**Background**

A builder of welding stations supplies workshops that make copper vessels. The vessels are now welded by hand and leak too often. It needs a six-axis welding robot arm, sold as one set with whatever holds the work. Some stations will later carry heavier tools on the same arm.

**Goals**

- Carry 120 kg, centred 210 mm ahead of the tool flange on its axis.
- Reach 2.25 m from the base axis to the flange, and turn at least 140° to each side.
- Move every arm axis at 90°/s or more, and repeat within ±0.5 mm.
- Weld a hemispherical dome, 670 mm outside and of 2 mm sheet, to a skirt 137 mm high. The nozzle must stand square to the work from the girth to the crown. The girth seam closes in one pass with 40 mm of overlap.
- Guide the laser's supply bundle, up to 60 mm thick, whose plugs can't be threaded through holes.

**Constraints**

- 400 sets a year, at a middle price.
- Tool flange to ISO 9409-1-125-6-M10. The laser head has a 50 mm round shank.
- 400 V three-phase supply, 12 kW. The controller has its own cabinet.
- The set weighs at most 3 t. Each unit stands on a footing 1.3 m square.
- The arm is moved by truck, with tines up to 140 × 50 mm at 990 mm centres.
- The wrist is at most 380 mm wide, to pass between clamps.
- Operators load by hand, so the work's seat is no higher than 950 mm.
- If control fails at full load and speed, mechanical stops must catch the base axis and both main arm axes, at both ends of travel.
- Indoors, two shifts, with spatter and metal dust.
- The maker builds machinery, with its own foundry and machine shop. It can pay for patterns, but not for permanent metal moulds, and has few fitters.

## Design

**What the load asks**

The load's centre lies 210 mm ahead of the flange. I put the flange 170 mm from the wrist centre, so the load bends the wrist with 120 × 9.81 × 0.38 = 447 N m. With a 1,300 mm forearm set 230 mm above the elbow, the wrist centre is 1,320 mm from the elbow. The load's moment there is 120 × 9.81 × 1.70 = 2,000 N m.

The lower arm is 900 mm long, and its shoulder stands 170 mm ahead of the base axis. Leaning 72° forward, it gives 170 + 856 + 1,320 + 170 = 2,516 mm to the flange.

**Where the elbow's motor goes**

The plain layout puts the third drive at the elbow. That drive is a 31 kg motor and a 44 kg reducer. At full lean they'd add 75 × 9.81 × 0.856 = 630 N m to the shoulder, and they'd swing with every move. I put both main drives at the shoulder, one on each cheek of the turret. The left one turns the lower arm. The right one turns a 565 mm crank, which moves the elbow housing through a 900 mm link. The forearm then keeps its pitch when only the lower arm moves.

The crank also carries a grey iron counterweight against the forearm. I estimate that 1,710 N m remains for J3 at worst. A 28 N m motor through 139:1 at 0.8 efficiency gives 3,110 N m.

The lower arm has its own problem. I estimate 370 kg beyond the elbow with the load, and 185 kg in the arm itself. At full lean that is about 3.9 kN m, more than the drive's rating. A dead weight 0.6 m below the shoulder, opposite the arm, would need some 600 kg to take 3.4 kN m of it, and bring the set past 3 t. Two spring balancers do it instead, between the elbow and pins 215 mm above the shoulder. Each stretches 173 mm and pulls 8 kN at full lean, on a lever of 214 mm: 3.4 kN m for the pair. I estimate at most 1,230 N m left for J2 over its travel.

**The base, used twice**

The arm could travel round the dome, but the girth seam is 2.1 m long and would then carry the errors of six axes. With a turntable the head stands still and one axis moves. I build the table from the arm's own base, hub, reducer, motor and cable pipe, under a turret body cut off at 800 mm. The drive is far too strong for the work, and I accept that: 800 bases a year come from one pattern, and there is one set of spares.

The table's axis lies 1,610 mm from the arm's. For the crown, the wrist centre stands 1,230 mm out and 1,405 mm high; for the girth, 1,305 mm out and 964 mm high. Both are well inside the reach.

The J1 reducer is hollow, so the motor cables rise through its middle. They twist between two clamps 487 mm apart in the arm and 567 mm in the table. That makes 155/0.487 = 318° a metre and 185/0.567 = 326°. The encoder cable is rated for 360°.

**A wrist that passes the clamps**

A J5 motor in line with its reducer would stand some 300 mm out from the wrist's middle. I lay it inside the fork, 306 mm behind the axis, and bring its drive forward through a pinion, two idlers and a wheel under the side cover. The wrist is then 334 mm wide over both covers. The J6 motor and reducer sit in line inside the tilting body.

J4 has a hollow reducer for the wrist's cables. I estimate that 3,000 N m tips the forearm, so a preloaded pair of 150 mm tapered roller bearings takes about three quarters of it off the reducer.

**Pieces and processes**

At 400 a year, sand casting suits the large shapes. Weldments would need stress relief and more fitters' hours. Turret, lower arm, crank, link and elbow are ductile iron. Base and counterweight are grey iron, as the one stands still and the other needs weight. Forearm tube and wrist fork are aluminium A356, because their mass counts at full lever. The tube is 238 mm across with 10 mm walls, and the load bends its root with only 5 MPa; stiffness sets the size. The sides of turret, lower arm and crank have 1° of draft, and the castings' seats are machined.

Pins, trunnions and spindle are turned steel. Gears are hobbed from 16MnCr5 and case-hardened. Sheet covers, brackets and panels are laser-cut. Motors, reducers, bearings and seals are bought, as are the rubber-lined clamps.

The fork pockets are hollow section on bolted flanges. Half of the arm's 1,550 kg, 240 mm out from the flange, bends their 230 × 50 × 5 mm arms with under 40 MPa.

The supply bundle runs through three rings of 74 mm bore on a rod above the forearm. Each ring has a cap that lifts off, so the bundle is laid in and no plug is threaded.

**Catching a runaway**

On J1, a 36 mm steel dog under the hub meets one of two mild steel cups at 156.6°. A cup is 25 mm across with an 18 mm bore. I reckon on 100 kN over 33 mm of folding, 3.3 kJ, against 3.05 kJ from the loaded arm. The cups are replaced after a hit.

Two 80 mm polyurethane buffers between the cheeks catch the lower arm leaning back and the forearm rising. Each takes 1.4 kJ, against 1.1 and 1.2 kJ. The forward end of J2, and the places where the two arms close on each other, have only 46 × 18 mm buffers, good for roughly 0.1 kJ each. The downward end of J3 has no buffer of its own.

**Assembly and service**

The base goes together from the bottom up: seal, reducer, centre gear, hub, cable pipe, turret, motor. Lower arm and crank are joined by their bearing and lowered between the cheeks, and the shoulder drives go in from both sides. Counterweight, elbow, link and J4 housing follow. The wrist is built on the bench and slid into the J4 housing with the forearm.

The balancers go on after that, with the arm upright. Two jacking screws in each lid hold back the spring's 3.2 kN, and do so again for removal. The shoulder motors come off from outside. The wrist's plugs lie over a hand hole under the forearm.

**Check against the brief**

- Load, 120 kg: to be tested. By estimate J4 and J5 each need some 470 N m, of 490 and 500. That is the thinnest margin in the arm. I still have to sum their torque over a working cycle, starts included; above those ratings, larger reducers must go in.
- Reach: met, 2,516 mm. J2's new forward stop will take some of that, but 2,250 mm needs only 41° of the 72° lean. Turn: met, 155° each way.
- Speed: met, 100°/s on the slowest axes.
- Repeatability: to be tested.
- Nozzle square from girth to crown: met by geometry. At the crown J2 leans back 10.7° and J3 is 31.8° down, which closes the arms by 42.5°. It must still be checked that the new stop between them leaves that much.
- Girth overlap: met. The table turns 370°, which leaves 58 mm.
- Supply bundle: met, 74 mm bore.
- Tool flange and head shank: met in nominal size, with six M10 on 125 mm, an 80 mm pilot, a 10 mm pin hole and a 50 mm bore. The model sets no fits for them yet: pilot and pin hole need the standard's H7, and the bore a sliding fit.
- Supply: 400 V met; 12 kW to be tested. The seven motors add up to 23.5 kW at rating, so it can only hold as an average. The controller must cap their joint draw, and a cycle's energy is yet to be added up.
- Mass: met by estimate, 2,540 kg. Footing: met. The arm's floor plate is 1,140 mm square, and the table's base is smaller.
- Truck tines: met, 168 × 88 mm inside the pockets, at 990 mm centres.
- Wrist width: met, 334 mm. Seat height: met, 828 mm.
- Stops: missed at the forward end of J2, at the downward end of J3 and wherever the two arms close on each other first, as the small buffers fall far short and J3's downward end has none. J1's cups and the two large buffers miss too, as they hold on paper only if the motors' power is cut before the hit, the cups by just 8% on a guessed force. J1 still pushing at its peak would add 7,800 × 33/209 = 1,230 J, and J2 and J3 each 8,400 × 30/218 = 1,160 J. They need a crash test. New stops at the missed places, and larger ones instead of the two 80 mm buffers, must take the moving arm and its motor's push at peak; their size has to be worked out, and they'll cost some travel. J1's cups must fold at no less than (3,050 + 1,230) J / 33 mm = 130 kN, and the dog, its seat in the hub, the cups' block and the block's slot in the grey iron base have to be checked for that force.
- Two shifts in dust and spatter: to be tested. The balancers' lower caps have open vents, which need filters. The life of springs, bearings and reducers has to be worked out.
- Price: not costed. Castings and drives must be priced, and the buyer asked what a middle price is.

Two more weak spots are my own trade-offs. With the arm leaning forward, the counterweight can reach the balancers before any buffer acts, so the controller keeps J3 below 68° plus 0.8 of J2's lean. As the controller may be what fails, the stop between the two arms must meet first at every lean, which takes some downward travel from the forearm. The table turns more than once round, so it has no hard stop, and only the controller protects its cables. A geared limit switch, wired past the controller to the table's contactor, must cut the power to its motor and to its brake, which then grips, before the 400 V leads tear.

The model that follows has none of these changes yet. I won't release it until the stops of J1, J2 and J3 and the table's switch are in.

design.py (build123d, millimetres) builds the pieces and their assembly, and ends with product, the parts list, where each made piece names the folder of its shop programs. Its other words: bodies: what moves as one, the first standing still; joins: how the copies of a body hold; joints: a tree, each at 0 in the pose drawn; loops: pins that close a linkage; couples: gears, screws, belts and cables; springs: their two ends; order: each copy with the way it comes from, and how far; show: about six seconds of the product at work; stands: false if it is held, hung or bolted down; mounted: what a wall, door or bench holds; yearly: how many are made in a year; spec: the ratings, loads, sizes and flows of such a product; drives: what moves each axis; tools: tool points with their payload; harnesses: wires and cables with their ends, holds and runs, cut to length; tolerances: datums, sizes and fits that matter, by piece. Part 1 of 6:

FILE: design.py
"""Six-axis welding robot, 120 kg, with laser head, cable guide and turntable."""
import math
from collections import defaultdict
from functools import cache
from typing import NamedTuple

from build123d import *


UP, DOWN, RIGHT, LEFT, REAR, FRONT = (0, 0, 1), (0, 0, -1), (1, 0, 0), (-1, 0, 0), (0, 1, 0), (0, -1, 0)
SIDES = ((1, RIGHT), (-1, LEFT))
CENTRE = ((0, 0),)


class Cut(NamedTuple):
    """Round machined features in the face that looks toward `way` at `level`. Spots are (y, z), (x, z) or (x, y)."""
    kind: str  # seat (bored to fit, with a lead-in), recess, drill, tap, ream or jig ream
    way: tuple
    level: float
    d: float
    depth: float
    spots: tuple = CENTRE
    through: bool = False
    head: tuple = ()  # counterbore: diameter, depth


class Turned(NamedTuple):
    """A round piece along z from `start`: (diameter, z where it ends) for each step outside and inside."""
    start: float
    outside: tuple
    inside: tuple = ()
    chamfer: float = 1


class Motor(NamedTuple):
    across: float
    sides: int
    length: float
    cap: float
    flange: float
    flange_t: float
    pilot: float
    circle: float
    screw: int
    shaft: float
    shaft_l: float
    end_screw: int
    gap_d: float
    sockets: tuple  # z, diameter, height: power, encoder


class Reducer(NamedTuple):
    """The output face is z = 0, the input side looks to +z."""
    flange_d: float
    body_d: float
    case_z: tuple
    flange_z: tuple
    case_screw: int
    case_spots: tuple
    nose_d: float
    core_d: float
    bore: float
    recess_d: float
    o_ring: tuple  # bore, cord
    input_d: float
    spur_d: float
    spur_z: tuple
    screw: int
    spots: tuple
    seat_z: float  # of the through screws' heads; 0 if the output face is tapped
    sunk: float = 0  # depth of the case screws' counterbores
    pin: tuple = ()  # place of the dowel hole in the output face
    mesh_z: tuple = ()  # of spur gears that lie inside, at the output end


class Bush(NamedTuple):
    """Keeps twisting cables off the metal; its bead snaps into a groove of the seat."""
    seat: float
    bore: float
    collar: tuple  # diameter, height
    bead: float
    chamfer: float

    def turned(self):
        return Turned(-BUSH_L, ((self.seat + self.bead, 0), self.collar), ((self.bore, self.collar[1]),), self.chamfer)

    def neck(self):
        return self.seat + 0.1, -BUSH_NECK_L, 0


def polar(r, angle, about=(0, 0)):
    return about[0] + r * math.cos(math.radians(angle)), about[1] + r * math.sin(math.radians(angle))


def circle_of(count, d, first=0, about=(0, 0)):
    return tuple(polar(d / 2, first + 360 * k / count, about) for k in range(count))


def groups_of(count, d, step, first=60):
    """Three groups of holes, between a reducer's three cranks."""
    return tuple(polar(d / 2, first + 120 * g + step * (k - (count - 1) / 2)) for g in range(3) for k in range(count))


def corners(a, b, about=(0, 0)):
    return tuple((about[0] + i * a / 2, about[1] + j * b / 2) for i, j in ((-1, -1), (1, -1), (1, 1), (-1, 1)))


def about(centre, spots):
    return tuple((centre[0] + u, centre[1] + v) for u, v in spots)


def housed(bearing):
    """Diameter and depth of a bearing's seat."""
    return bearing[1] - HOUSING_FIT, bearing[2]


def floating(bearing):
    """The same for an outer ring that slides in, and finds its own depth."""
    return bearing[1] + HOUSING_FIT, bearing[2] + FLOAT


def sealed(pilot, cord, play=0):
    """The gland of an O-ring that a flange squeezes by a fifth, and the pilot under it."""
    gland = pilot._replace(kind="recess", d=pilot.d + 2.8 * cord, depth=0.8 * cord, through=False)
    return gland, pilot._replace(level=pilot.level - sum(pilot.way) * gland.depth, d=pilot.d + play, depth=pilot.depth - gland.depth)


def bead_groove(bush, way, level):
    """Diameter, from and to of the groove that a cable bush snaps into, in the end that looks toward `way`."""
    return bush.seat + bush.bead + 0.6, *sorted(level - sum(way) * z for z in (BUSH_NECK_L - 0.2, BUSH_L + 0.5))


def paired(half):
    """An outline or a hole pattern from its half at u > 0."""
    return (*half, *((-u, *rest) for u, *rest in reversed(half)))


# ---- General
DRAFT = 1  # on the sand castings
FIT = 0.04  # clearance of spigots and pins
WIDE_FIT = 0.15  # of the large spigots in milled seats
PRESS = 0.05
HOUSING_FIT, SHAFT_FIT = 0.03, 0.02  # bearing seats: M7, or G7 where the ring slides, and k6
PITCH = {3: 0.5, 4: 0.7, 5: 0.8, 6: 1, 8: 1.25, 10: 1.5, 12: 1.75, 16: 2, 20: 2.5, 150: 2, 172: 2}
TAP_DRILL = {3: 2.5, 4: 3.3, 5: 4.2, 6: 5, 8: 6.8, 10: 8.5, 12: 10.2, 16: 14, 20: 17.5}
CLEAR = {3: 3.4, 4: 4.5, 5: 5.5, 6: 6.6, 8: 9, 10: 11, 12: 13.5, 16: 17.5, 20: 22}
HEAD = {3: (5.5, 2.5), 4: (7, 3), 5: (8.5, 4), 6: (10, 5), 8: (13, 6), 10: (16, 8), 12: (18, 10), 16: (24, 14), 20: (30, 17)}  # ISO 4762: head, key
KEY = {16: (5, 10), 32: (10, 19)}  # DIN 6885 by shaft: width, top from the axis
KEY_PLAY = 0.3
FIXTURE_D = 9  # holes for the studs that hold a casting on the machine
MODULE, BACKLASH = 2, 0.1
CORD, THIN_CORD = 3, 2  # of the O-rings round the pilots
FLOAT = 0.8  # beside a bearing that shares its axis with a reducer, whose own bearings locate the link
SELF_CENTRING = 0.6  # round the cases of J3 and J4, which their links' bearings centre before the case screws are tightened
# Mastering: each axis has two reamed holes, named ..._ZERO, that take one pin or a two-pin gauge only at its zero

# ---- Axes
PLATE_T = 40
SHOULDER = SHOULDER_Y, SHOULDER_Z = -170, 970  # J2 and the J3 drive, from the base's underside
ARM_L = 900
CRANK_L = 565
ROLL_Z = 230  # J4 above the elbow
FOREARM_L = 1300
FLANGE_L = 170
NOZZLE_L = 210  # flange to the head's axis
TABLE_Y = -1610
LINK_X = -30

# ---- Bought drives
MAIN_MOTOR = Motor(150, 8, 250, 45, 155, 14, 114.3, 185, 10, 32, 58, 8, 100, ((170, 26, 14), (225, 20, 14)))
ROLL_MOTOR = MAIN_MOTOR._replace(sides=6, length=328, cap=35, gap_d=62, sockets=((235, 26, 14), (295, 20, 14)))
WRIST_MOTOR = Motor(88, 8, 148, 22, 90, 10, 80, 100, 6, 16, 40, 5, 54, ((59, 20, 9), (87, 14, 9)))
PILOT_L = 4
SWING = Reducer(440, 380, (12, 110), (40, 90), 12, circle_of(16, 410, 11.25), 372, 346, 136, 0, (356, 4), 115, 110, (96, 108), 16, groups_of(4, 300, 13), 0, 13)
MAIN = Reducer(295, 245, (8, 87), (38, 80), 10, circle_of(16, 270, 11.25), 237, 211, 48, 130, (212, 4), 46, 92, (88, 100), 16, groups_of(3, 178, 17.5), 66)
ROLL = Reducer(222, 182, (6, 57), (22, 47), 8, circle_of(12, 203, 15), 174, 156, 62, 90, (138, 2), 60, 50, (58, 68), 10, groups_of(3, 124, 18), 44)
DRIVE_PIN = 49, 97  # radius and angle of the dowel that shares a wrist reducer's torque with its screws
TWIST = Reducer(159, 136, (6, 60), (38, 56), 6, circle_of(16, 147, 11.25), 128, 118, 28, 60, (113, 3), 26, 44, (57, 65), 8, groups_of(3, 98, 18.5), 0, pin=(polar(*DRIVE_PIN),), mesh_z=(12, 20))
BEND = TWIST._replace(flange_d=165, body_d=137, flange_z=(40, 54), case_spots=circle_of(16, 151, 11.25), spots=groups_of(3, 94, 18.5), seat_z=48, mesh_z=())
SWING_RATIO, MAIN_RATIO, ROLL_RATIO, BEND_RATIO, TWIST_RATIO = 35.61, 139, 32.54, 124, 81

# ---- Floor plate and base
PLATE, PLATE_Y, PLATE_CORNER = 1140, 62, 40
CORNER_HOLE, EDGE_HOLE, SLIT_W = (50, 60), (40, 45), 14  # diameter, distance from the edge
BASE_H, BASE_R, BASE_WALL, BASE_REAR, FOOT_T = 190, 267, 24, 403, 28
BASE_FRONT_BOX, BASE_REAR_BOX = (-178, 178, -268, 0), (-258, 258, 0, BASE_REAR)
FRONT_FOOT = paired(((236, -260, 6), (260, -236, 6), (260, 20)))
REAR_FOOT = paired(((283, 238, 6), (326, 280, 6), (326, 388, 6), (277, 406, 6), (277, 508, 6)))
NECK_D, NECK_TOP = 477, 264
SWING_Z = 275  # the J1 output face
DECK_Z = 138, 157  # floor of the grease room
BASE_BOLTS = paired(((202, -226), (292, 310), (110, 480)))
BASE_HOLES = Cut("drill", DOWN, 0, CLEAR[20], FOOT_T, BASE_BOLTS, True)
BASE_DOWELS = Cut("ream", DOWN, 0, 12, 18, ((0, -255), (0, 450)))
PLATE_THREADS = Cut("tap", UP, PLATE_T, 20, PLATE_T, BASE_BOLTS, True)
PLATE_DOWELS = Cut("ream", UP, PLATE_T, 12, 16, BASE_DOWELS.spots)
SWING_SEAT_Z = SWING_Z - SWING.flange_z[1]
BASE_TROUGH = Cut("recess", UP, NECK_TOP, SWING.flange_d + 16, NECK_TOP - SWING_SEAT_Z)
BASE_PILOT = Cut("seat", UP, SWING_SEAT_Z, SWING.body_d, 23)
BASE_SEAL = Cut("seat", UP, DECK_Z[1], 110, 12)
BASE_BORE = Cut("recess", UP, DECK_Z[1] - BASE_SEAL.depth, 96, 7, through=True)
BASE_THREADS = Cut("tap", UP, SWING_SEAT_Z, SWING.case_screw, 27, SWING.case_spots)
BASE_STUDS = Cut("drill", UP, SWING_SEAT_Z, FIXTURE_D, SWING_SEAT_Z - DECK_Z[0], circle_of(4, 424, 45), True)
BASE_DRAINS = Cut("drill", DOWN, DECK_Z[0], 7, BASE_STUDS.depth, circle_of(2, SWING.flange_d), True)
BASE_FIXTURE = Cut("drill", UP, FOOT_T, FIXTURE_D, FOOT_T, ((-238, -190), (-300, 365), (-200, 470), (50, 470)), True)
BASE_GREASE = Cut("tap", LEFT, 3 - BASE_R, 10, 15, ((-20, DECK_Z[1] + 5),))  # outlet
BASE_GREASE_WAY = BASE_GREASE._replace(kind="drill", d=TAP_DRILL[10], depth=80, through=True)
BASE_EARTH, LUG_T = Cut("tap", DOWN, DECK_Z[0], 6, 13, ((110, 190),)), 1
EARTH_WASHER = (6.4, 11, 0.7)  # DIN 6798 A
PANEL, PANEL_Y, PANEL_Z, PANEL_OPENING = (364, 132, 4), 408, 106, (320, 96)
PANEL_THREADS = Cut("tap", REAR, PANEL_Y, 6, 14, corners(344, 112, (0, PANEL_Z)))
SOCKETS = {"Power socket": (90, (112, 35), (130, 32)), "Signal socket": (-18, (35, 52), (32, 70))}  # x, cut-out, screws of EN 175301-801 sizes 24 B and 6 B
BOARD, BOARD_X, BOARD_SCREWS, SPACER_L = (104, 78, 1.6), -100, (96, 70), 10
BATTERY, BATTERY_SCREWS, BATTERY_HOLE = (70, 56, 30), paired(((42, 0),)), (22, 0, 12)

# ---- Cable brackets, clamps and bushes
BUSH_L, BUSH_NECK_L = 16, 11
SWING_BUSH, ROLL_BUSH, WRIST_BUSH = Bush(80, 54, (88, 8), 0.8, 2.5), Bush(34, 30, (42, 5), 0.7, 1), Bush(58, 50, (63, 4), 0.8, 1.5)
BRACKET_T, BRACKET_W, BRACKET_FOOT, BRACKET_LEG = 3, 36, 34, 70
BRACKET_SCREWS = ((-22, -10), (-22, 10))
TIE_Z, NEAR_TIE_Z = 52, 30  # the nearer tie lies level with the middle of the base's opening
TIE_SLOTS = (*(((4, 10), (y, 0)) for y in (-10, 10)), *(((10, 4), (0, z)) for z in (-33, -11, 11)))  # size, place from the farther tie
TIE_BAR, TIE_BAR_Z = (466, 36, 4), {"J1": 620, "table": 700}
GRIP, GRIP_BORE, GRIP_GAP, GRIP_SCREWS = (59, 30, 21), 30, 0.6, paired(((20, 0),))  # a half of a clamp DIN 3015-1, group 4
GRIP_INSERTS, GRIP_COVER_T, GRIP_NUT_T = {"J1": ("Arm clamp insert", 23), "table": ("Table clamp insert", 10.5)}, 3, 5
GRIP_Z = 103  # the lower clamp, on the axis under the pipe: 487 mm of J1's harness and 567 mm of the table's twist between the clamps
YOKE_T, YOKE_W, YOKE_FOOT, YOKE_LEG, YOKE_NOTCH = 5, 160, 46, 52, (104, 17)  # carries that clamp, astride the pipe
YOKE_SCREWS = ((-32, -66), (-32, 66))
CLIP_BORE, CLIP_D, CLIP_W, CLIP_TAB, CLIP_TAB_T, CLIP_POST = 8, 13, 12, 12, 2, (5.3, 10, 18)  # DIN 3016-1; its screw stands CLIP_TAB from the bundle

# ---- Turret and table body
TURRET_X, CHEEK_X, TURRET_WALL, TURRET_REAR, TURRET_Z = 235, 118, 20, 13, 270
TURRET_FRONT = ((30, 262), (-254, 262), (-282, 335, 60), (-325, 392, 12), (-330, 560, 500), (-395, 767, 10), (-395, 786, 10))
TURRET_SIDE = (*TURRET_FRONT, (-355, 830, 12), (-355, 1035, 20), (-317, 1096, 10), (-272, 1098, 12), (-225, 1145, 80), (-203, 1220, 20),
               (-137, 1220, 20), (-115, 1145, 40), (-30, 1115, 20), (30, 1020))
TURRET_ROOM_FRONT = ((300, 240), (-227, 240, 10), (-266, 345, 40), (-307, 398, 10), (-312, 560, 400), (-366, 745, 10))
TURRET_ROOM = (*TURRET_ROOM_FRONT, (-300, 748, 20), (-245, 728, 20), (-170, 728, 20), (-110, 780, 20), (300, 780))
TURRET_GAP = ((300, 700), (-245, 700), (-245, 750), (-290, 765, 60), (-420, 897), (-420, 1300), (300, 1300))
SKIRT_R, SKIRT_TOP, SKIRT_RIM, SKIRT_DISH = 265, 292, 22, 4
HUB_R, HUB_TOP, FLOOR_Z, FOOT_RING_D = 174, 350, (354, 406), 252
FLOOR_PLAN = paired(((TURRET_X - 10, -291), (TURRET_X - 10, TURRET_REAR - 20), (TURRET_X - 2, TURRET_REAR - 20), (TURRET_X - 2, TURRET_REAR), (64, 182, 30)))
BUTTRESS_PLAN = ((TURRET_X - 2, -50), (TURRET_X - 2, TURRET_REAR), (94, 152), (94, 116), (TURRET_X - 24, -1, 40), (TURRET_X - 19, -50))  # from each side wall to the rear screws
BUTTRESS_SIDE = ((-60, FLOOR_Z[0]), (160, FLOOR_Z[0]), (160, 440), (TURRET_REAR, 534), (-60, 534))
CHEEK_ROOM = ((-340, 700), (-362, 775, 20), (-335, 820, 20), (-335, 930), (-7, 930), (-7, 700))
SWING_TEETH, PINION_TEETH = 112, 28
SWING_MOTOR_AT = (0, -MODULE * (SWING_TEETH + PINION_TEETH) / 2)
WINDOW_AT, WINDOW_FRAME, WINDOW, WINDOW_COVER = (-155, 572), (122, 164, 4), (66, 60), (102, 94, 2)
WINDOW_SCREWS = corners(86, 78)
HUB_PILOT = Cut("seat", DOWN, TURRET_Z, SWING.nose_d, SWING_Z - TURRET_Z)
GEAR_ROOM_D, PINION_ROOM_D, GEAR_ROOM_TOP = 240, 68, 328
HUB_HOLES = Cut("drill", DOWN, SWING_Z, CLEAR[16], HUB_TOP - SWING_Z, groups_of(4, 300, 13, -30), True, (25, 2))  # each with an O-ring
HUB_SCREW_RING = (20, 2.5)
HUB_DOWELS = Cut("ream", UP, HUB_TOP, 12, 16, (polar(150, 30), polar(150, 150)))
TURRET_BOLTS = Cut("drill", UP, FLOOR_Z[1], CLEAR[16], FLOOR_Z[1] - HUB_TOP, HUB_HOLES.spots, True)
HUB_GREASE = Cut("tap", UP, HUB_TOP, 10, HUB_TOP - GEAR_ROOM_TOP, paired(((100, 32), (45, 98))), True)
TURRET_DOWELS = HUB_DOWELS._replace(way=DOWN)
TURRET_FIXTURE = Cut("drill", DOWN, FLOOR_Z[0], FIXTURE_D, FLOOR_Z[1] - FLOOR_Z[0], (*HUB_GREASE.spots, *paired(((80, 72),)), (0, 108)), True)
TURRET_PLUG_WAYS = TURRET_FIXTURE._replace(d=20, spots=HUB_GREASE.spots)  # pass the hub's plugs and a grease gun
HUB_PIPE = Cut("seat", UP, HUB_TOP, 92, 15, through=True)
HUB_PIPE_THREADS = Cut("tap", UP, HUB_TOP, 5, 10, circle_of(4, 107, 45))
HUB_MOTOR_PILOT = Cut("seat", UP, HUB_TOP, MAIN_MOTOR.pilot, PILOT_L + 1, (SWING_MOTOR_AT,))
HUB_MOTOR_THREADS = Cut("tap", UP, HUB_TOP, 10, 19, circle_of(4, MAIN_MOTOR.circle, 45, SWING_MOTOR_AT))
HUB_DRAINS = Cut("drill", DOWN, TURRET_Z, FIXTURE_D, SKIRT_TOP - SKIRT_DISH - TURRET_Z, circle_of(4, 430, 45), True)
HUB_BOSS_D, SWING_BEARING, SWING_BEARING_Z = 150, (100, 125, 13), 320  # 6820, which carries the centre gear
HUB_BEARING_SEAT = Cut("seat", DOWN, SWING_BEARING_Z, *floating(SWING_BEARING))
HUB_RELIEF = Cut("recess", DOWN, SWING_BEARING_Z + HUB_BEARING_SEAT.depth, 116, 1.2)  # clears the inner ring
WINDOW_THREADS = [Cut("tap", way, s * (TURRET_X - WINDOW_FRAME[2]), 6, TURRET_WALL - WINDOW_FRAME[2], about(WINDOW_AT, WINDOW_SCREWS), True) for s, way in SIDES]
TIE_BAR_SCREWS = paired(((TURRET_X - TURRET_WALL / 2, 0),))
TIE_BAR_THREADS = {axis: Cut("tap", REAR, TURRET_REAR, 6, 14, about((0, z), TIE_BAR_SCREWS)) for axis, z in TIE_BAR_Z.items()}
OUTPUT_X = 111  # output faces of the shoulder reducers
MAIN_SEAT_X = OUTPUT_X + MAIN.flange_z[0]
CHEEK_MOUTHS = [Cut("recess", way, s * TURRET_X, MAIN.flange_d + 2, TURRET_X - MAIN_SEAT_X, (SHOULDER,)) for s, way in SIDES]
CHEEK_PILOTS = [Cut("seat", way, s * MAIN_SEAT_X, MAIN.body_d + SELF_CENTRING * (s > 0), MAIN_SEAT_X - CHEEK_X, (SHOULDER,), True) for s, way in SIDES]
CHEEK_THREADS = [Cut("tap", way, s * MAIN_SEAT_X, 10, 20, about(SHOULDER, MAIN.case_spots)) for s, way in SIDES]
ANCHOR_Z = 215  # the balancers' lower pins above J2
ANCHOR_SEATS = [Cut("seat", way, s * TURRET_X, 36, 56, ((SHOULDER_Y, SHOULDER_Z + ANCHOR_Z),)) for s, way in SIDES]
FORK_BOLTS = paired(((163, 38), (149, 76)))  # from J2
FORK_THREADS = [Cut("tap", way, s * TURRET_X, 12, 25, about(SHOULDER, FORK_BOLTS)) for s, way in SIDES]
BUFFER, BUFFER_AT, BUFFER_TILT = (46, 18), (-379, 812), 48  # on the front slope
SHELF_Y, SHELF_Z, BUFFER_PAD_W = -245, 752, 56
# The shelf's buffers take 1.4 kJ in 30 mm (4700 mm2 at 10 MPa), well short of their screws; at rated load and speed J2 brings 1.1 and J3 1.2 kJ, rotors included.
SHELF_BUFFER, SHELF_BUFFER_SEAT, SHELF_BUFFER_WELL = (80, 80), 6, 20
HEEL_X, HEEL_STOP, TOE_X, TOE_STOP = (-83, -63), -69, (28, 108), -31  # horns of lower arm and crank, and where they meet the shelf's buffers
SHELF_THREADS = Cut("tap", REAR, SHELF_Y, 12, 22, tuple((sum(x) / 2, SHELF_Z) for x in (HEEL_X, TOE_X)))
SHELF_PAD = ((SHELF_Y, SHELF_Z - 42, 2), (SHELF_Y, SHELF_Z + 42, 2), (-327, SHELF_Z + 42), (-327, SHELF_Z), (-268, SHELF_Z - 42, 10))
HORN_Y, HORN_R = SHELF_Y + SHELF_BUFFER[1] - SHOULDER_Y, SHOULDER_Z - SHELF_Z + 42
HORN = ((HORN_Y, -110), (HORN_Y, -HORN_R, 4), (HORN_Y + 26, -HORN_R, 10), (HORN_Y + 66, -110))  # the crank's, from J2, as it lies on its buffer
# The arm's horn is a blade that passes between the link and the harness; a steel cap spreads its blow over the buffer.
BUFFER_CAP_T = 14
BUFFER_CAP = Turned(-12, ((SHELF_BUFFER_WELL + 0.5, 0), (SHELF_BUFFER[0], BUFFER_CAP_T)))
HEEL_Y, HEEL_DEPTH = HORN_Y + BUFFER_CAP_T, 140
HEEL = ((-30, -130), (HEEL_Y, -145, 40), (HEEL_Y, -HORN_R, 4), (HEEL_Y + 60, -HORN_R, 20), (HEEL_Y + HEEL_DEPTH, -160, 80), (134, 0))
ARM_ZERO, CRANK_ZERO = Cut("ream", LEFT, -113, 12, 11, ((-10, 168),)), Cut("ream", RIGHT, 108, 12, 14, ((166, -20),))  # from J2
CHEEK_ZEROS = [Cut("ream", way, s * TURRET_X, 12, TURRET_X - CHEEK_X, about(SHOULDER, cut.spots), True) for (s, way), cut in zip(SIDES, (CRANK_ZERO, ARM_ZERO))]
TABLE_TOP, TABLE_LIP = 800, 26
TABLE_THREADS = Cut("tap", UP, TABLE_TOP, 12, TABLE_LIP, paired(((165, -20), (165, -190), (60, -272))), True)
TABLE_DOWELS = Cut("ream", UP, TABLE_TOP, 12, 16, paired(((165, -105),)))
DISC_D, DISC_T = 950, 20
SEAT_RING, DOME_D, DOME_SKIRT, DOME_T = (692, 584, 8), 670, 137, 2
SEAT_Z = TABLE_TOP + DISC_T + SEAT_RING[2]
LOCATOR_D, LOCATOR_PLAY = 36, 0.1  # they centre the work from inside
LOCATORS = circle_of(6, DOME_D - 2 * DOME_T - LOCATOR_D - 2 * LOCATOR_PLAY)
LOCATOR_SEATS = Cut("seat", UP, DISC_T, 20, 7, LOCATORS)
LOCATOR = Turned(1 - SEAT_RING[2] - LOCATOR_SEATS.depth, ((LOCATOR_SEATS.d - FIT / 2, 0), (LOCATOR_D, 20)), ((CLEAR[8], 10), (15, 20)), 2)

# ---- Overrun stop of J1. The table has none, as it turns more than once round.
# At 156.6 degrees the dog meets a mild steel cup, which folds at 100 kN over 33 mm: 3.3 kJ, where the loaded arm at full reach and speed
# brings 3.05 with rotor and gears. The cup has 4.5 mm or more all round to fold into. Block and cups slide out from under the hub to be renewed.
STOP_PLACE, DOG_R, DOG_BOSS_D, DOG_BOSS_TOP = Rot(Z=30), 209, 68, 340
HUB_DOG = Cut("seat", DOWN, TURRET_Z, 40, 60, (tuple((STOP_PLACE * Pos(Y=-DOG_R)).position)[:2],))
HUB_DOG_HOLE = Cut("drill", UP, DOG_BOSS_TOP, CLEAR[8], DOG_BOSS_TOP - TURRET_Z - HUB_DOG.depth, HUB_DOG.spots, True)  # its screw draws the dog home
STOP_DOG = Turned(-32, ((36, -2), (HUB_DOG.d + PRESS, HUB_DOG.depth)))  # 350 MPa at the cup's force
STOP_W, STOP_Y, STOP_Z, STOP_H, STOP_BOSS_W = 146, (238, 302), 236, 32, 232
STOP_PLAY, TONGUE_Y, CUP_AT, CUP_TILT = 0.3, 201, (12, 216.5), 18.5  # the cups lie along the dog's path at half of their stroke
STOP_HOLES = Cut("drill", UP, STOP_H, CLEAR[12], STOP_H, paired(((45, 283),)), True, (20, 15))
STOP_THREADS = Cut("tap", UP, STOP_Z, 12, 26, STOP_HOLES.spots)
CUP_SEAT, CUP_L = Cut("seat", UP, 0, 25, 5), 57
CUP_PLACES = [Pos(s * CUP_AT[0], CUP_AT[1], STOP_H / 2) * Rot(Z=-s * CUP_TILT) * Rot(Y=90 * s) for s, _ in SIDES]
STOP_CUP = Turned(-CUP_SEAT.depth, ((CUP_SEAT.d + PRESS, CUP_L),), (), 0.5)
CUP_BORE = Cut("recess", DOWN, STOP_CUP.start, 18, CUP_SEAT.depth + CUP_L - 4)
HUB_ZERO = Cut("ream", DOWN, TURRET_Z, 8, SKIRT_TOP - TURRET_Z, ((-38, 251),), True)
BASE_ZERO = Cut("ream", UP, NECK_TOP, 8, 14, HUB_ZERO.spots)

# ---- Gearing of J1 and J4
PINION = Turned(0, ((48, 28), (MODULE * (PINION_TEETH + 2), 60)), ((MAIN_MOTOR.shaft, 60),), 0.5)
SWING_SLEEVE, SWING_GEAR_Z = (134, 102, 94), 294  # outside, pilot, bore
SWING_JOURNAL = SWING_BEARING_Z - SWING_GEAR_Z, SWING_BEARING_Z - SWING_GEAR_Z + SWING_BEARING[2]
SWING_GEAR = Turned(0, ((MODULE * (SWING_TEETH + 2), 24), (107, SWING_JOURNAL[0]), (SWING_BEARING[0] + SHAFT_FIT, SWING_JOURNAL[1])),
                    ((SWING_SLEEVE[1], 8), (SWING_SLEEVE[2], SWING_JOURNAL[1])), 0.5)
SWING_GEAR_HOLES = Cut("drill", UP, 24, CLEAR[6], 24, circle_of(6, 120), True, (11, 7))
SWING_PIPE = Turned(DECK_Z[0] - 4 - HUB_TOP, ((90, -HUB_PIPE.depth), (HUB_PIPE.d - FIT, 0), (120, 6)), ((SWING_BUSH.seat, 6),), 1.5)
BEAD_GROOVES = [bead_groove(SWING_BUSH, DOWN, SWING_PIPE.start), bead_groove(SWING_BUSH, UP, 6)]
SWING_PIPE_HOLES = Cut("drill", UP, 6, CLEAR[5], 6, HUB_PIPE_THREADS.spots, True)
SWING_PIPE_TRACK = SWING_PIPE.start + 4, DECK_Z[1] + 7 - HUB_TOP  # hardened under the seal, from and to

# ---- Shoulder
ADAPTER_T = TURRET_X - OUTPUT_X - MAIN.flange_z[1]
ADAPTER = Turned(0, ((MAIN.flange_d - 1, ADAPTER_T),), ((MAIN.body_d + 2.8 * THIN_CORD, 0.8 * THIN_CORD), (MAIN.body_d, 22), (MAIN_MOTOR.pilot, ADAPTER_T - 0.8 * THIN_CORD),
                                                        (MAIN_MOTOR.pilot + 2.8 * THIN_CORD, ADAPTER_T)), 0.5)
ADAPTER_HOLES = Cut("drill", UP, ADAPTER_T, CLEAR[10], ADAPTER_T, MAIN.case_spots, True, (17.5, 12))
ADAPTER_THREADS = Cut("tap", UP, ADAPTER_T, 10, 14, circle_of(4, MAIN_MOTOR.circle, 45))  # blind, as grease lies behind them
# Grease goes in through the hub of the lower arm or crank, passes the reducer from its output side, and leaves by the adapter.
ADAPTER_GREASE = Cut("tap", UP, ADAPTER_T, 10, 22, ((90, 70), (0, -114)), True)  # outlet, at nine tenths full, and drain
SPACER_T, INPUT_HUB_D = 45, 52  # sets the motor back, so that its shaft and key end 11 mm short of the input gear's teeth
SPACER = Turned(-7, ((MAIN_MOTOR.pilot - FIT, 0), (214, SPACER_T)), ((INPUT_HUB_D + 8, SPACER_T - PILOT_L - 1), (MAIN_MOTOR.pilot, SPACER_T)))  # before it is milled square
SPACER_HOLES = Cut("drill", UP, SPACER_T, CLEAR[10], SPACER_T, ADAPTER_THREADS.spots, True)
SHOULDER_MOTOR_X = TURRET_X + SPACER_T
FORK_FLANGE, FORK_FLANGE_T = paired(((102, 84, 8), (102, 20, 4), (180, 20, 6), (180, 90, 10), (128, 156, 10))), 20
FORK_ARM, FORK_ARM_Z = (230, 50, 5, 8), 122  # width, height, wall, corner
POCKET, POCKET_X, POCKET_Y, POCKET_Z = (180, 100, 6, 10), 495, (-355, 190), 138
POCKET_HOLE = Cut("drill", UP, POCKET[1] / 2, 25, POCKET[2], ((45, POCKET_Y[1] - 40),), True)

# ---- Lower arm, from J2
ARM_HUB_R, ARM_HUB_X, ARM_WALL, ARM_BLEND, EAR_R, EAR_X = 140, (-115, 8), 13, 12, 82, 138
ARM_HUB_FLAT, ARM_HUB_WALL = 114, 22  # the flat clears the link through the stroke of the tail's buffers
ARM_FRONT = paired(((113, -150), (113, 250, 60), (152, 342, 150), (166, 520, 800), (181, 740, 800), (187, 1000)))
ARM_SIDE = ((-130, 0), (-148, 136, 12), (-202, 170, 6), (-199, 188, 6), (-156, 232, 20), (-149, 270, 60), (-156, 420, 600), (-149, 700, 200), (-124, 805, 200),
            (-74, 930), (79, 900), (68, 810, 100), (35, 735, 60), (40, 640, 300), (66, 430, 400), (68, 260, 200), (42, 135), (30, 0))
ARM_ROOM_SIDE = ((-128, 172, 12), (-143, 420, 600), (-136, 712, 12), (-4, 712, 12), (27, 636, 60), (53, 430, 400), (55, 260, 100), (34, 172, 12))
ARM_CROTCH, ARM_CROTCH_R = 730, 88
ARM_TAIL_ROOM = ((2, 760), (2, ARM_CROTCH), (46, 625), (120, 625), (120, 760))  # for the elbow housing's tail
ARM_INLET, ARM_OUTLET = (-96, -28, 186, 290), (-48, 48, -92, -8)  # cable windows
EAR_BOSS_D, EAR_BOSS_X = 148, 203
ARM_PILOT = Cut("seat", LEFT, ARM_HUB_X[0], MAIN.nose_d, -OUTPUT_X - ARM_HUB_X[0])
ARM_THREADS = Cut("tap", LEFT, -OUTPUT_X, 16, 29, MAIN.spots)
ARM_GREASE = Cut("tap", REAR, ARM_HUB_R, 10, 15, ((-95, 0),))  # inlet of J2
ARM_GREASE_WAYS = ARM_GREASE._replace(kind="drill", d=TAP_DRILL[10], depth=85), Cut("drill", LEFT, -OUTPUT_X, 12, 24, ((ARM_HUB_R - 85, 0),))
HUB_BEARING = (80, 125, 22)  # 6016
ARM_BEARING_SEAT = Cut("seat", RIGHT, ARM_HUB_X[1], *floating(HUB_BEARING))
EAR_BORES = [Cut("seat", way, s * EAR_BOSS_X, 72, EAR_BOSS_X - EAR_X, ((0, ARM_L),), True) for s, way in SIDES]
TRUNNION_SCREWS = circle_of(6, 112)
EAR_THREADS = [Cut("tap", way, s * EAR_BOSS_X, 10, 28, about((0, ARM_L), TRUNNION_SCREWS)) for s, way in SIDES]
ARM_FIXTURE = [Cut("drill", RIGHT, EAR_BOSS_X, FIXTURE_D, 2 * EAR_BOSS_X, ((20, 805),), True),
               Cut("drill", RIGHT, ARM_HUB_X[1], FIXTURE_D, ARM_HUB_X[1] - ARM_HUB_X[0], (polar(129, -50), polar(129, -100)), True)]
ARM_BUFFER_THREAD = Cut("tap", REAR, 84, 8, 16, ((60, 300),))
TAIL_STOP, TAIL_REST = -73, (125, 520, -56)  # the elbow's angle at which this place of its housing's tail meets two buffers on the arm's back
TAIL_BUFFERS = [Pos(Z=ARM_L) * Rot(X=TAIL_STOP) * Pos(s * TAIL_REST[0], TAIL_REST[1], TAIL_REST[2] - BUFFER[1]) for s, _ in SIDES]
ARM_BRACKET_AT = (-75, 74, 272)
ARM_BRACKET_TURN = Pos(ARM_BRACKET_AT) * Rot(Z=10) * Pos(ARM_BRACKET_AT).inverse()  # of its pad: aims the harness between the horn and the cheek
ARM_EARTH = Cut("tap", REAR, ARM_BRACKET_AT[1], 6, 13, ((ARM_BRACKET_AT[0] + 40, 300),))

# ---- Crank, counterweight and link, from J2
CRANK_X, CRANK_W, WEIGHT_Y = (12, 115), 108, 492
CRANK_SIDE = ((60, 6), (392, 6, 20), (WEIGHT_Y + 12, 80), (WEIGHT_Y + 12, -105), (370, -105, 200), (60, -120))
CRANK_PLAN = ((CRANK_X[0], -200), (CRANK_X[0], 375, 30), (-CRANK_W, 455), (-CRANK_W, 520), (CRANK_W, 520), (CRANK_W, -200))
CRANK_POCKET, CRANK_POCKET_X = (160, 448, -86, -14), 68
CRANK_PILOT = Cut("seat", RIGHT, CRANK_X[1], MAIN.nose_d, CRANK_X[1] - OUTPUT_X)
CRANK_THREADS = Cut("tap", RIGHT, OUTPUT_X, 16, 29, MAIN.spots)
CRANK_INLET_PLACE, CRANK_GREASE = Rot(X=24), Cut("tap", REAR, ARM_HUB_R, 10, 15, ((101, 0),))  # inlet of J3
CRANK_GREASE_WAY = CRANK_GREASE._replace(kind="drill", d=TAP_DRILL[10], depth=78, through=True)
CRANK_STUB_SEAT = Cut("seat", LEFT, CRANK_X[0], 70, 30)
CRANK_STUB = Turned(-28, ((CRANK_STUB_SEAT.d + PRESS, 0), (92, 4), (HUB_BEARING[0] + SHAFT_FIT, 27)), ((40, 27),))
CRANK_FIXTURE = Cut("drill", RIGHT, CRANK_X[1], FIXTURE_D, CRANK_X[1] - CRANK_X[0], (polar(129, 130), polar(129, 230), (330, -50)), True)
WEIGHT_BOLTS, WEIGHT_DOWELS = ((-90, 38), (32, 38), (32, -66), (-90, -66)), ((-45, -82), (82, -14))
CRANK_END_THREADS = Cut("tap", REAR, WEIGHT_Y, 16, 25, WEIGHT_BOLTS)
CRANK_DOWELS = Cut("ream", REAR, WEIGHT_Y, 12, 16, WEIGHT_DOWELS)
WEIGHT_X, WEIGHT_SEAT_Y = 268, 601
WEIGHT_REAR = 790  # a flat to stand on while the seat is milled
WEIGHT_SIDE = ((WEIGHT_Y - 12, 64), (567, 122, 6), (702, 164, 6), (777, 154, 6), (797, 16, 6), (667, -116, 6), (WEIGHT_Y - 12, -110))
WEIGHT_ROOM = ((540, -130), (540, 46, 20), (590, 80, 30), (706, 116, 20), (738, 112, 15), (749, 33, 20), (640, -78, 30), (640, -130))  # cored from below
WEIGHT_ROOM_X = ((-216, -117), (-57, -3), (57, 110), (162, 216))
WEIGHT_HOLES = Cut("drill", FRONT, WEIGHT_Y, CLEAR[16], WEIGHT_SEAT_Y - WEIGHT_Y, WEIGHT_BOLTS, True)
WEIGHT_PIN_HOLES = Cut("ream", FRONT, WEIGHT_Y, 12, 17, WEIGHT_DOWELS)
WEIGHT_FIXTURE = Cut("drill", FRONT, WEIGHT_Y + 6, FIXTURE_D, WEIGHT_HOLES.depth - 6, WEIGHT_BOLTS, True)  # sunk under the seat, and opened out after milling
LINK_W, LINK_SLOT, LINK_EYE_R = 60, 74, 44
TAIL_GAP, WEIGHT_GAP, THRUST_PAD_D = 68.8, 71, 66  # between the milled pads in the slots: those of the elbow housing locate the link
LINK_SECTION = ((0, -35), (18, -34.5), (28, -29), (28, 29), (18, 34.5))  # half of it
LINK_SWEEP = ((340, 22), (500, -21), (532, -52, 20), (598, -52, 20), (830, 62), (830, 200), (340, 200))  # open to the front so that the link can lean
LINK_BEARING = (35, 55, 36)  # NA6907
LINK_BORES = Cut("seat", RIGHT, LINK_W / 2, LINK_BEARING[1] - HOUSING_FIT, LINK_W, ((0, 0), (0, ARM_L)), True)
LINK_MOUTHS = LINK_BORES._replace(way=LEFT, level=-LINK_W / 2)
LINK_FIXTURE = Cut("drill", RIGHT, LINK_W / 2, FIXTURE_D, LINK_W, ((0, 62), (0, ARM_L - 62)), True)
THRUST_WASHER = Turned((LINK_BEARING[2] - LINK_W) / 2 + 0.2, ((LINK_BORES.d + 1.4 * PRESS, 0), (72, 4.2)), ((35.5, 4.2),), 0.5)  # its hub keeps the bearing in the middle
WEIGHT_PIN_X, PLUG_D = (-113, 53), 50
WEIGHT_BORE = Cut("ream", RIGHT, WEIGHT_PIN_X[1], LINK_BEARING[0], WEIGHT_PIN_X[1] - WEIGHT_PIN_X[0], ((CRANK_L, 0),), True)
LOWER_PIN = Turned(2 - WEIGHT_BORE.depth, ((LINK_BEARING[0] - 0.02, 0), (44, 6)))

# ---- Balancers, from the upper pin
BALANCER_X, CAN_D, CAN_BORE, CAN_Z, EYE_T, PIVOT_D = 288, 180, 168, (-609, -89), 25, 25
PIVOT_BEARING, PIVOT_RACE = (PIVOT_D, 42, 20), (35.5, 16)  # GE 25 UK-2RS; its ball, and its outer ring's width
PIVOT_X = BALANCER_X - PIVOT_BEARING[2] / 2, BALANCER_X + PIVOT_BEARING[2] / 2
PIVOT_STEPS = ((44, BALANCER_X - EYE_T / 2 - 1.5), (30, PIVOT_X[0]), (PIVOT_D - 0.02, PIVOT_X[1] - 0.5))  # of the four journals
PIVOT_WASHER = (10.5, 30, 4)
BUSH, WIPER = (PIVOT_D + 0.06, 28, 25), (PIVOT_D, 35, 7)  # of the rod
SPRING_WIRE, SPRING_D, SPRING_COILS, SPRING_L, SPRING_FREE = 17, 160, 10.5, 440, 556  # 28 N/mm: 3.2 to 8 kN and 280 to 695 MPa from upright to full reach
SPRING_SPIGOT = SPRING_D - 2 * SPRING_WIRE - 2
CAN_END_T = 8
CAN_L = CAN_Z[1] - CAN_Z[0] - 2 * CAN_END_T
CAN_THREAD, CAP_SEAT_Z = 172, 26  # M172x2 at both ends, so that no weld draws the honed bore
CAN_RELIEF, CAP_RELIEF = (172.6, 19, 24), (169, CAN_END_T, 12)  # diameter, from, to
CAN_RELIEFS, LID_RELIEF = (CAN_RELIEF, (CAN_RELIEF[0], CAN_L - CAN_RELIEF[2], CAN_L - CAN_RELIEF[1])), (CAP_RELIEF[0], -CAP_RELIEF[2], -CAP_RELIEF[1])
CAN_TUBE = Turned(0, ((CAN_D, CAN_L),), ((CAN_THREAD, CAN_RELIEF[2]), (CAN_BORE, CAN_L - CAN_RELIEF[2]), (CAN_THREAD, CAN_L)), 0.5)
CAN_LID = Turned(-CAP_SEAT_Z, ((CAN_THREAD, -CAN_END_T), (CAN_D, 0)), ((40, -10), (0, 0)))  # 8 mm clear of the rod's tip with the arm upright
# Run in by 14 mm, the two screws take the spring's 3.2 kN off the pins and set the eyes' distance, to fit or remove the balancer with the arm upright.
JACK_THREADS, JACK_L = Cut("tap", UP, 0, 12, CAP_SEAT_Z, ((0, 58), (0, -58)), True), 25
CAN_CAP = Turned(0, ((CAN_D, CAN_END_T), (CAN_THREAD, CAP_SEAT_Z), (SPRING_SPIGOT, 38)), (WIPER[1:], (BUSH[1], 38)))
LUG_W, LUG_TOP, EYE_W, EYE_L = 65, 32, 54, 60
PISTON = Turned(-10, ((SPRING_SPIGOT, 0), (166.6, 16)), ((16.5, 16),))
PISTON_GROOVE = (164.7, 3, 13)
PISTON_Z = CAN_Z[0] + CAP_SEAT_Z + SPRING_L
ROD_Z = ANCHOR_Z - ARM_L + EYE_L
ROD_L, ROD_ENDS, ROD_RELIEF = PISTON_Z + PISTON.start - ROD_Z, (24, 46), (13, 5)
ROD = Turned(-ROD_ENDS[0], ((16, 0), (PIVOT_D, ROD_L), (16, ROD_L + ROD_ENDS[1])), (), 1.3)
EYE_THREAD = Cut("tap", UP, EYE_L, 16, 28)
ANCHOR_PIN = Turned(-54, ((ANCHOR_SEATS[0].d + PRESS, 0), *((d, x - TURRET_X) for d, x in PIVOT_STEPS)))

# ---- Elbow housing, from the elbow
ELBOW_X, ELBOW_WALL, BARREL_R, BARREL_Y = 135, 20, 132, (-112, 105)
ROLL_AXIS = (0, ROLL_Z)
ELBOW_SIDE = ((-100, 157), (-138, 100, 25), (-92, 10, 40), (-62, -72, 60), (55, -72, 70), (145, -28, 80), (245, -20, 200), (485, -55, 100), (622, -56, 50),
              (622, 48, 8), (455, 50, 60), (204, 157))
ELBOW_ROOM = ((-100, 200), (-100, 110, 10), (-112, 98, 6), (-76, 30), (-120, 8), (-120, -100), (700, -100), (700, 32), (270, 32), (270, 48), (700, 48), (700, 200))
ELBOW_BEARING, ELBOW_SEAL = (60, 95, 23), (70, 95, 10)  # 32012
ELBOW_BOSS, ELBOW_CORE_D = (130, 81), 74  # diameter, inner end
ELBOW_BEARING_X = ELBOW_X - ELBOW_SEAL[2] - 2  # its outer face, clear of the seal's back
ELBOW_SEATS = [Cut("seat", way, s * ELBOW_X, ELBOW_BEARING[1] - HOUSING_FIT, ELBOW_X - ELBOW_BEARING_X + ELBOW_BEARING[2]) for s, way in SIDES]
ELBOW_CAP = (85, 10)  # keeps the grease in the bearing, and bears on the floor of its seat
ELBOW_CAP_SEATS = [Cut("seat", way, s * (ELBOW_X - ELBOW_SEATS[0].depth), ELBOW_CAP[0], ELBOW_CAP[1] + 3) for s, way in SIDES]
ELBOW_GREASE = Cut("tap", DOWN, -ELBOW_BOSS[0] / 2, 6, (ELBOW_BOSS[0] - ELBOW_CAP[0]) / 2, paired(((ELBOW_CAP_SEATS[0].level, 0),)), True)  # old grease lifts the seal's lip, which points outward
TRUNNION_D, SHIM_T = 146, 0.5  # the shims set the bearings' preload, and are chosen from 0.1 to 1.0
TRUNNION_SHOULDER = ELBOW_BEARING_X - EAR_BOSS_X
# The cones slide on their journals, so that a trunnion comes out for another shim and leaves its cone behind the seal
TRUNNION = Turned(TRUNNION_SHOULDER - 24, ((ELBOW_BEARING[0] - SHAFT_FIT, TRUNNION_SHOULDER), (ELBOW_SEAL[0], -62), (EAR_BORES[0].d - FIT, SHIM_T), (TRUNNION_D, 17),
                                           *((d, x - EAR_BOSS_X) for d, x in PIVOT_STEPS)))
TRUNNION_HOLES = Cut("drill", UP, 17, CLEAR[10], 17, TRUNNION_SCREWS, True, (17.5, 10))
TAIL_BORE = Cut("ream", RIGHT, ELBOW_X, LINK_BEARING[0], 2 * ELBOW_X, ((CRANK_L, 0),), True)
UPPER_PIN = Turned(-1.5 - TAIL_BORE.depth, ((LINK_BEARING[0] - 0.02, -40), (TAIL_BORE.d + PRESS, 0), (60, 5)))  # its washer seats on the pin, and doesn't squeeze the fork
LEDGE_X, LEDGE_Z = 108, 148  # where the J4 housing stands
SIDE_BOSS_X, SIDE_BOSS_Y, SIDE_BOSS_D, SIDE_BOSS_TOP = 146, (-80, 45), 36, 274
BARREL_HOLES = Cut("drill", UP, 310, CLEAR[12], 310 - LEDGE_Z, paired(tuple((124, y) for y in SIDE_BOSS_Y)), True, (20, 311 - SIDE_BOSS_TOP))
LEDGE_THREADS = Cut("tap", UP, LEDGE_Z, 12, 28, BARREL_HOLES.spots)
LEDGE_DOWELS = Cut("ream", UP, LEDGE_Z, 8, 13, ((122, -58), (-122, 23)))
BARREL_DOWELS = LEDGE_DOWELS._replace(way=DOWN)
POST_TOP, POST_D = 372, 26
POST_THREADS = Cut("tap", UP, POST_TOP, 8, 13, corners(96, 125, (0, -10)))
ROLL_SEAL, ROLL_BEARING, ROLL_OUTPUT_Y = (210, 240, 15), (150, 210, 86), 35  # a preloaded pair of 32930 takes three quarters of the forearm's 3000 N m off the reducer
ROLL_NUT = (150, 180, 24)  # M150x2
ROLL_SEAL_SEAT = Cut("seat", FRONT, BARREL_Y[0], *ROLL_SEAL[1:], (ROLL_AXIS,))
ROLL_RELIEF = Cut("recess", FRONT, BARREL_Y[0] + ROLL_SEAL[2], 222, 7, (ROLL_AXIS,))
ROLL_BEARING_SEAT = Cut("seat", FRONT, ROLL_RELIEF.level + ROLL_RELIEF.depth, ROLL_BEARING[1] - HOUSING_FIT, ROLL_BEARING[2] + 3, (ROLL_AXIS,))
ROLL_BEARING_Y = ROLL_BEARING_SEAT.level + 2
BARREL_CORE_D = 200
BARREL_GREASE = Cut("tap", LEFT, -BARREL_R, 10, BARREL_R - BARREL_CORE_D / 2, ((ROLL_BEARING_Y + ROLL_BEARING[2] / 2, ROLL_Z), (12, ROLL_Z)), True)  # inlet and outlet
BARREL_ZERO = Cut("jig ream", LEFT, -BARREL_R, 8, 12, ((-28, ROLL_Z),))
ROLL_SEAT_Y = ROLL_OUTPUT_Y + ROLL.flange_z[0]

ROLL_MOUTH = Cut("seat", REAR, BARREL_Y[1], ROLL.flange_d + 2, BARREL_Y[1] - ROLL_SEAT_Y, (ROLL_AXIS,))
ROLL_PILOT = Cut("seat", REAR, ROLL_SEAT_Y, ROLL.body_d, 27, (ROLL_AXIS,), True)
ROLL_THREADS = Cut("tap", REAR, ROLL_SEAT_Y, 8, 18, about(ROLL_AXIS, ROLL.case_spots))
CASE_SCREW_R = 122
CASE_SCREWS = tuple(polar(CASE_SCREW_R, angle) for angle in range(-15, 196, 35))
BARREL_BAND, CASE_LUG_D, BARREL_LUG_L, CASE_LUG_L = (272, 22), 34, 35, 26  # the flanges of housing and gear case, and the bosses of their screws
BARREL_THREADS = Cut("tap", REAR, BARREL_Y[1], 6, 16, about(ROLL_AXIS, CASE_SCREWS))
ELBOW_FIXTURE = [Cut("drill", RIGHT, ELBOW_X, FIXTURE_D, 2 * ELBOW_X, ((-50, 62), (50, 62), (480, -20)), True),
                 Cut("drill", UP, 48, FIXTURE_D, 16, corners(180, 120, (0, 350)), True)]
BARREL_FIXTURE = [Cut("drill", REAR, 63, FIXTURE_D, 161, paired(((137, 184),)), True), Cut("drill", UP, 170, FIXTURE_D, 18, paired(((137.5, -17),)), True)]
ELBOW_BRACKET_AT = (ELBOW_WALL - ELBOW_X, 110, 36)

# ---- J4 gear case and spindle, from the J4 axis above the elbow
ROLL_TEETH = 72
ROLL_MOTOR_AT = (0, -MODULE * (ROLL_TEETH + PINION_TEETH) / 2)
CASE_D, CASE_Y, CASE_FLANGE_T, CASE_WALL_Y, CASE_PLATE_T = 180, (BARREL_Y[1], 238), 18, 214, 28
GEAR_BEARING, PIPE_SEAL = (55, 72, 9), (40, 52, 7)  # 6811
CASE_HOLES = Cut("drill", FRONT, CASE_Y[0], CLEAR[6], CASE_LUG_L, CASE_SCREWS, True)
CASE_BEARING_SEAT = Cut("seat", FRONT, CASE_WALL_Y, *floating(GEAR_BEARING))
CASE_RELIEF = Cut("recess", FRONT, CASE_WALL_Y + CASE_BEARING_SEAT.depth, 67, 1.5)  # clears the inner ring
CASE_SEAL_SEAT = Cut("seat", REAR, CASE_Y[1], *PIPE_SEAL[1:])
CASE_MOTOR_PILOT = Cut("seat", REAR, CASE_Y[1], ROLL_MOTOR.pilot, PILOT_L + 1, (ROLL_MOTOR_AT,))
CASE_MOTOR_THREADS = Cut("tap", REAR, CASE_Y[1], 10, 20, circle_of(4, ROLL_MOTOR.circle, 45, ROLL_MOTOR_AT))
CASE_FIXTURE = Cut("drill", REAR, CASE_Y[1], FIXTURE_D, CASE_PLATE_T, paired(((42, -164),)), True)
CASE_GREASE = Cut("tap", REAR, CASE_Y[1], 10, CASE_PLATE_T, ((0, 66), (-66, 0)), True)  # inlet and outlet
ROLL_SLEEVE, ROLL_SLEEVE_L = (96, 54, 44), 90  # flange, pilot, bore
ROLL_GEAR_Y = ROLL_OUTPUT_Y + ROLL_SLEEVE_L
ROLL_GEAR = Turned(0, ((ROLL_SLEEVE[0], 57), (MODULE * (ROLL_TEETH + 2), 81), (60, 89), (GEAR_BEARING[0] + SHAFT_FIT, 97.5)), ((ROLL_SLEEVE[1], 5), (ROLL_SLEEVE[2], 97.5)), 0.5)
ROLL_GEAR_HOLES = Cut("drill", UP, 81, CLEAR[6], 81, circle_of(6, 84), True, (11, 11))
SPINDLE_Y = BARREL_Y[0] - 4
SPINDLE_L = ROLL_OUTPUT_Y - SPINDLE_Y
TUBE_PILOT = Cut("seat", REAR, SPINDLE_Y, 148, 24, through=True)
ROLL_NUT_Z = ROLL_BEARING_Y + ROLL_BEARING[2] - SPINDLE_Y
SPINDLE_RELIEF, SPINDLE_THREAD_END = (147, ROLL_NUT_Z - 1, ROLL_NUT_Z + 4), ROLL_NUT_Z + ROLL_NUT[2] + 2
SPINDLE = Turned(-6, ((TUBE_PILOT.d - WIDE_FIT, 0), (ROLL_SEAL[0], 24), (164, ROLL_BEARING_Y - SPINDLE_Y), (ROLL_BEARING[0] + SHAFT_FIT, ROLL_NUT_Z + 2),
                      (ROLL_NUT[0], SPINDLE_THREAD_END), (146, SPINDLE_L), (ROLL.recess_d - FIT, SPINDLE_L + 3)),
                 ((104, SPINDLE_L - 27), (PIPE_SEAL[0], SPINDLE_L + 3)))
SPINDLE_HOLES = Cut("drill", UP, 24, CLEAR[10], 24, circle_of(12, 186), True, (17.5, 11))
SPINDLE_THREADS = Cut("tap", UP, SPINDLE_L, 10, 20, ROLL.spots)
ROLL_PIPE_L = CASE_Y[1] - ROLL_OUTPUT_Y + 29
ROLL_PIPE = Turned(0, ((PIPE_SEAL[0] + PRESS, 30), (PIPE_SEAL[0], ROLL_PIPE_L)), ((ROLL_BUSH.seat, ROLL_PIPE_L),))
ROLL_PIPE_GROOVES = [bead_groove(ROLL_BUSH, UP, ROLL_PIPE_L), bead_groove(ROLL_BUSH, DOWN, 0)]

# ---- Forearm tube, from the same point
TUBE_D, TUBE_WALL, TUBE_ROUND_Y, TUBE_END_Y = 238, 10, -640, -800
BOX_W, BOX_H, BOX_R, BAND, BAND_L = 216, 188, 22, 4, 10
WRIST_BOLTS = (*corners(134, 134), (0, 66), (0, -66))
TUBE_OPENING, TUBE_FLANGE_T = (170, 104, 40), 20
TUBE_THREADS = Cut("tap", REAR, SPINDLE_Y, 10, TUBE_PILOT.depth, SPINDLE_HOLES.spots, True)
TUBE_ACCESS = Cut("drill", REAR, SPINDLE_Y, 21, TUBE_PILOT.depth, WRIST_BOLTS[:4], True)  # for the driver
WRIST_WASHER, TUBE_SEAT_D = (10.5, 20, 2), 21  # hardened, on milled seats
TUBE_HOLES = Cut("drill", FRONT, TUBE_END_Y, CLEAR[10], TUBE_FLANGE_T + 1, WRIST_BOLTS, True)
TUBE_DOWELS = Cut("ream", FRONT, TUBE_END_Y, 8, 14, ((96, 0), (-96, 20)))
TUBE_FIXTURE = Cut("drill", FRONT, TUBE_END_Y, FIXTURE_D, TUBE_FLANGE_T, corners(30, 120), True)
HATCH, HAND_HOLE, HATCH_Z, HATCH_T = (-63, 63, -776, -520), (-47, 47, -760, -610), (-110, -96), 2  # under the tube, to the wrist's screws and plugs
HATCH_THREADS = Cut("tap", DOWN, HATCH_Z[0], 5, 11, paired(((55, -765), (55, -648), (55, -531))))
TUBE_TIE_Y = -552
TUBE_TIE_HOLES = Cut("drill", DOWN, HATCH_Z[0], 8, HATCH_Z[1] - HATCH_Z[0], paired(((11, TUBE_TIE_Y),)), True)
TUBE_ZERO = Cut("jig ream", LEFT, -TUBE_D / 2, 8, 12, ((-128, 0),))

# ---- Wrist, from the wrist centre
FORK_L = FOREARM_L + TUBE_END_Y
FORK_X, FORK_WALL, FORK_END_T = (92, 120), 9, 24
NOSE_Y, NOSE_H = (194, 258), 48
CHEEK_Y = {1: 402, -1: 352}  # rear ends: gear side, cable side
COVER_H, COVER_R, COVER_RIM, COVER_WALL, GASKET_T, GASKET_SQUEEZE = 46, 22, 11.5, 6, 1, 0.2
COVER_SLOPE = ((245, COVER_H), (CHEEK_Y[-1], 9))  # the cable cover runs out toward the rear
RIM_R = BOX_H / 2 - 7
RIM_SCREWS = (polar(RIM_R, 145), polar(RIM_R, 215), *((y, s * RIM_R) for y in (20, 130, 235) for s in (1, -1)))
END_SCREWS = {s: ((CHEEK_Y[s] - 7, 50), (CHEEK_Y[s] - 7, -50)) for s in (1, -1)}
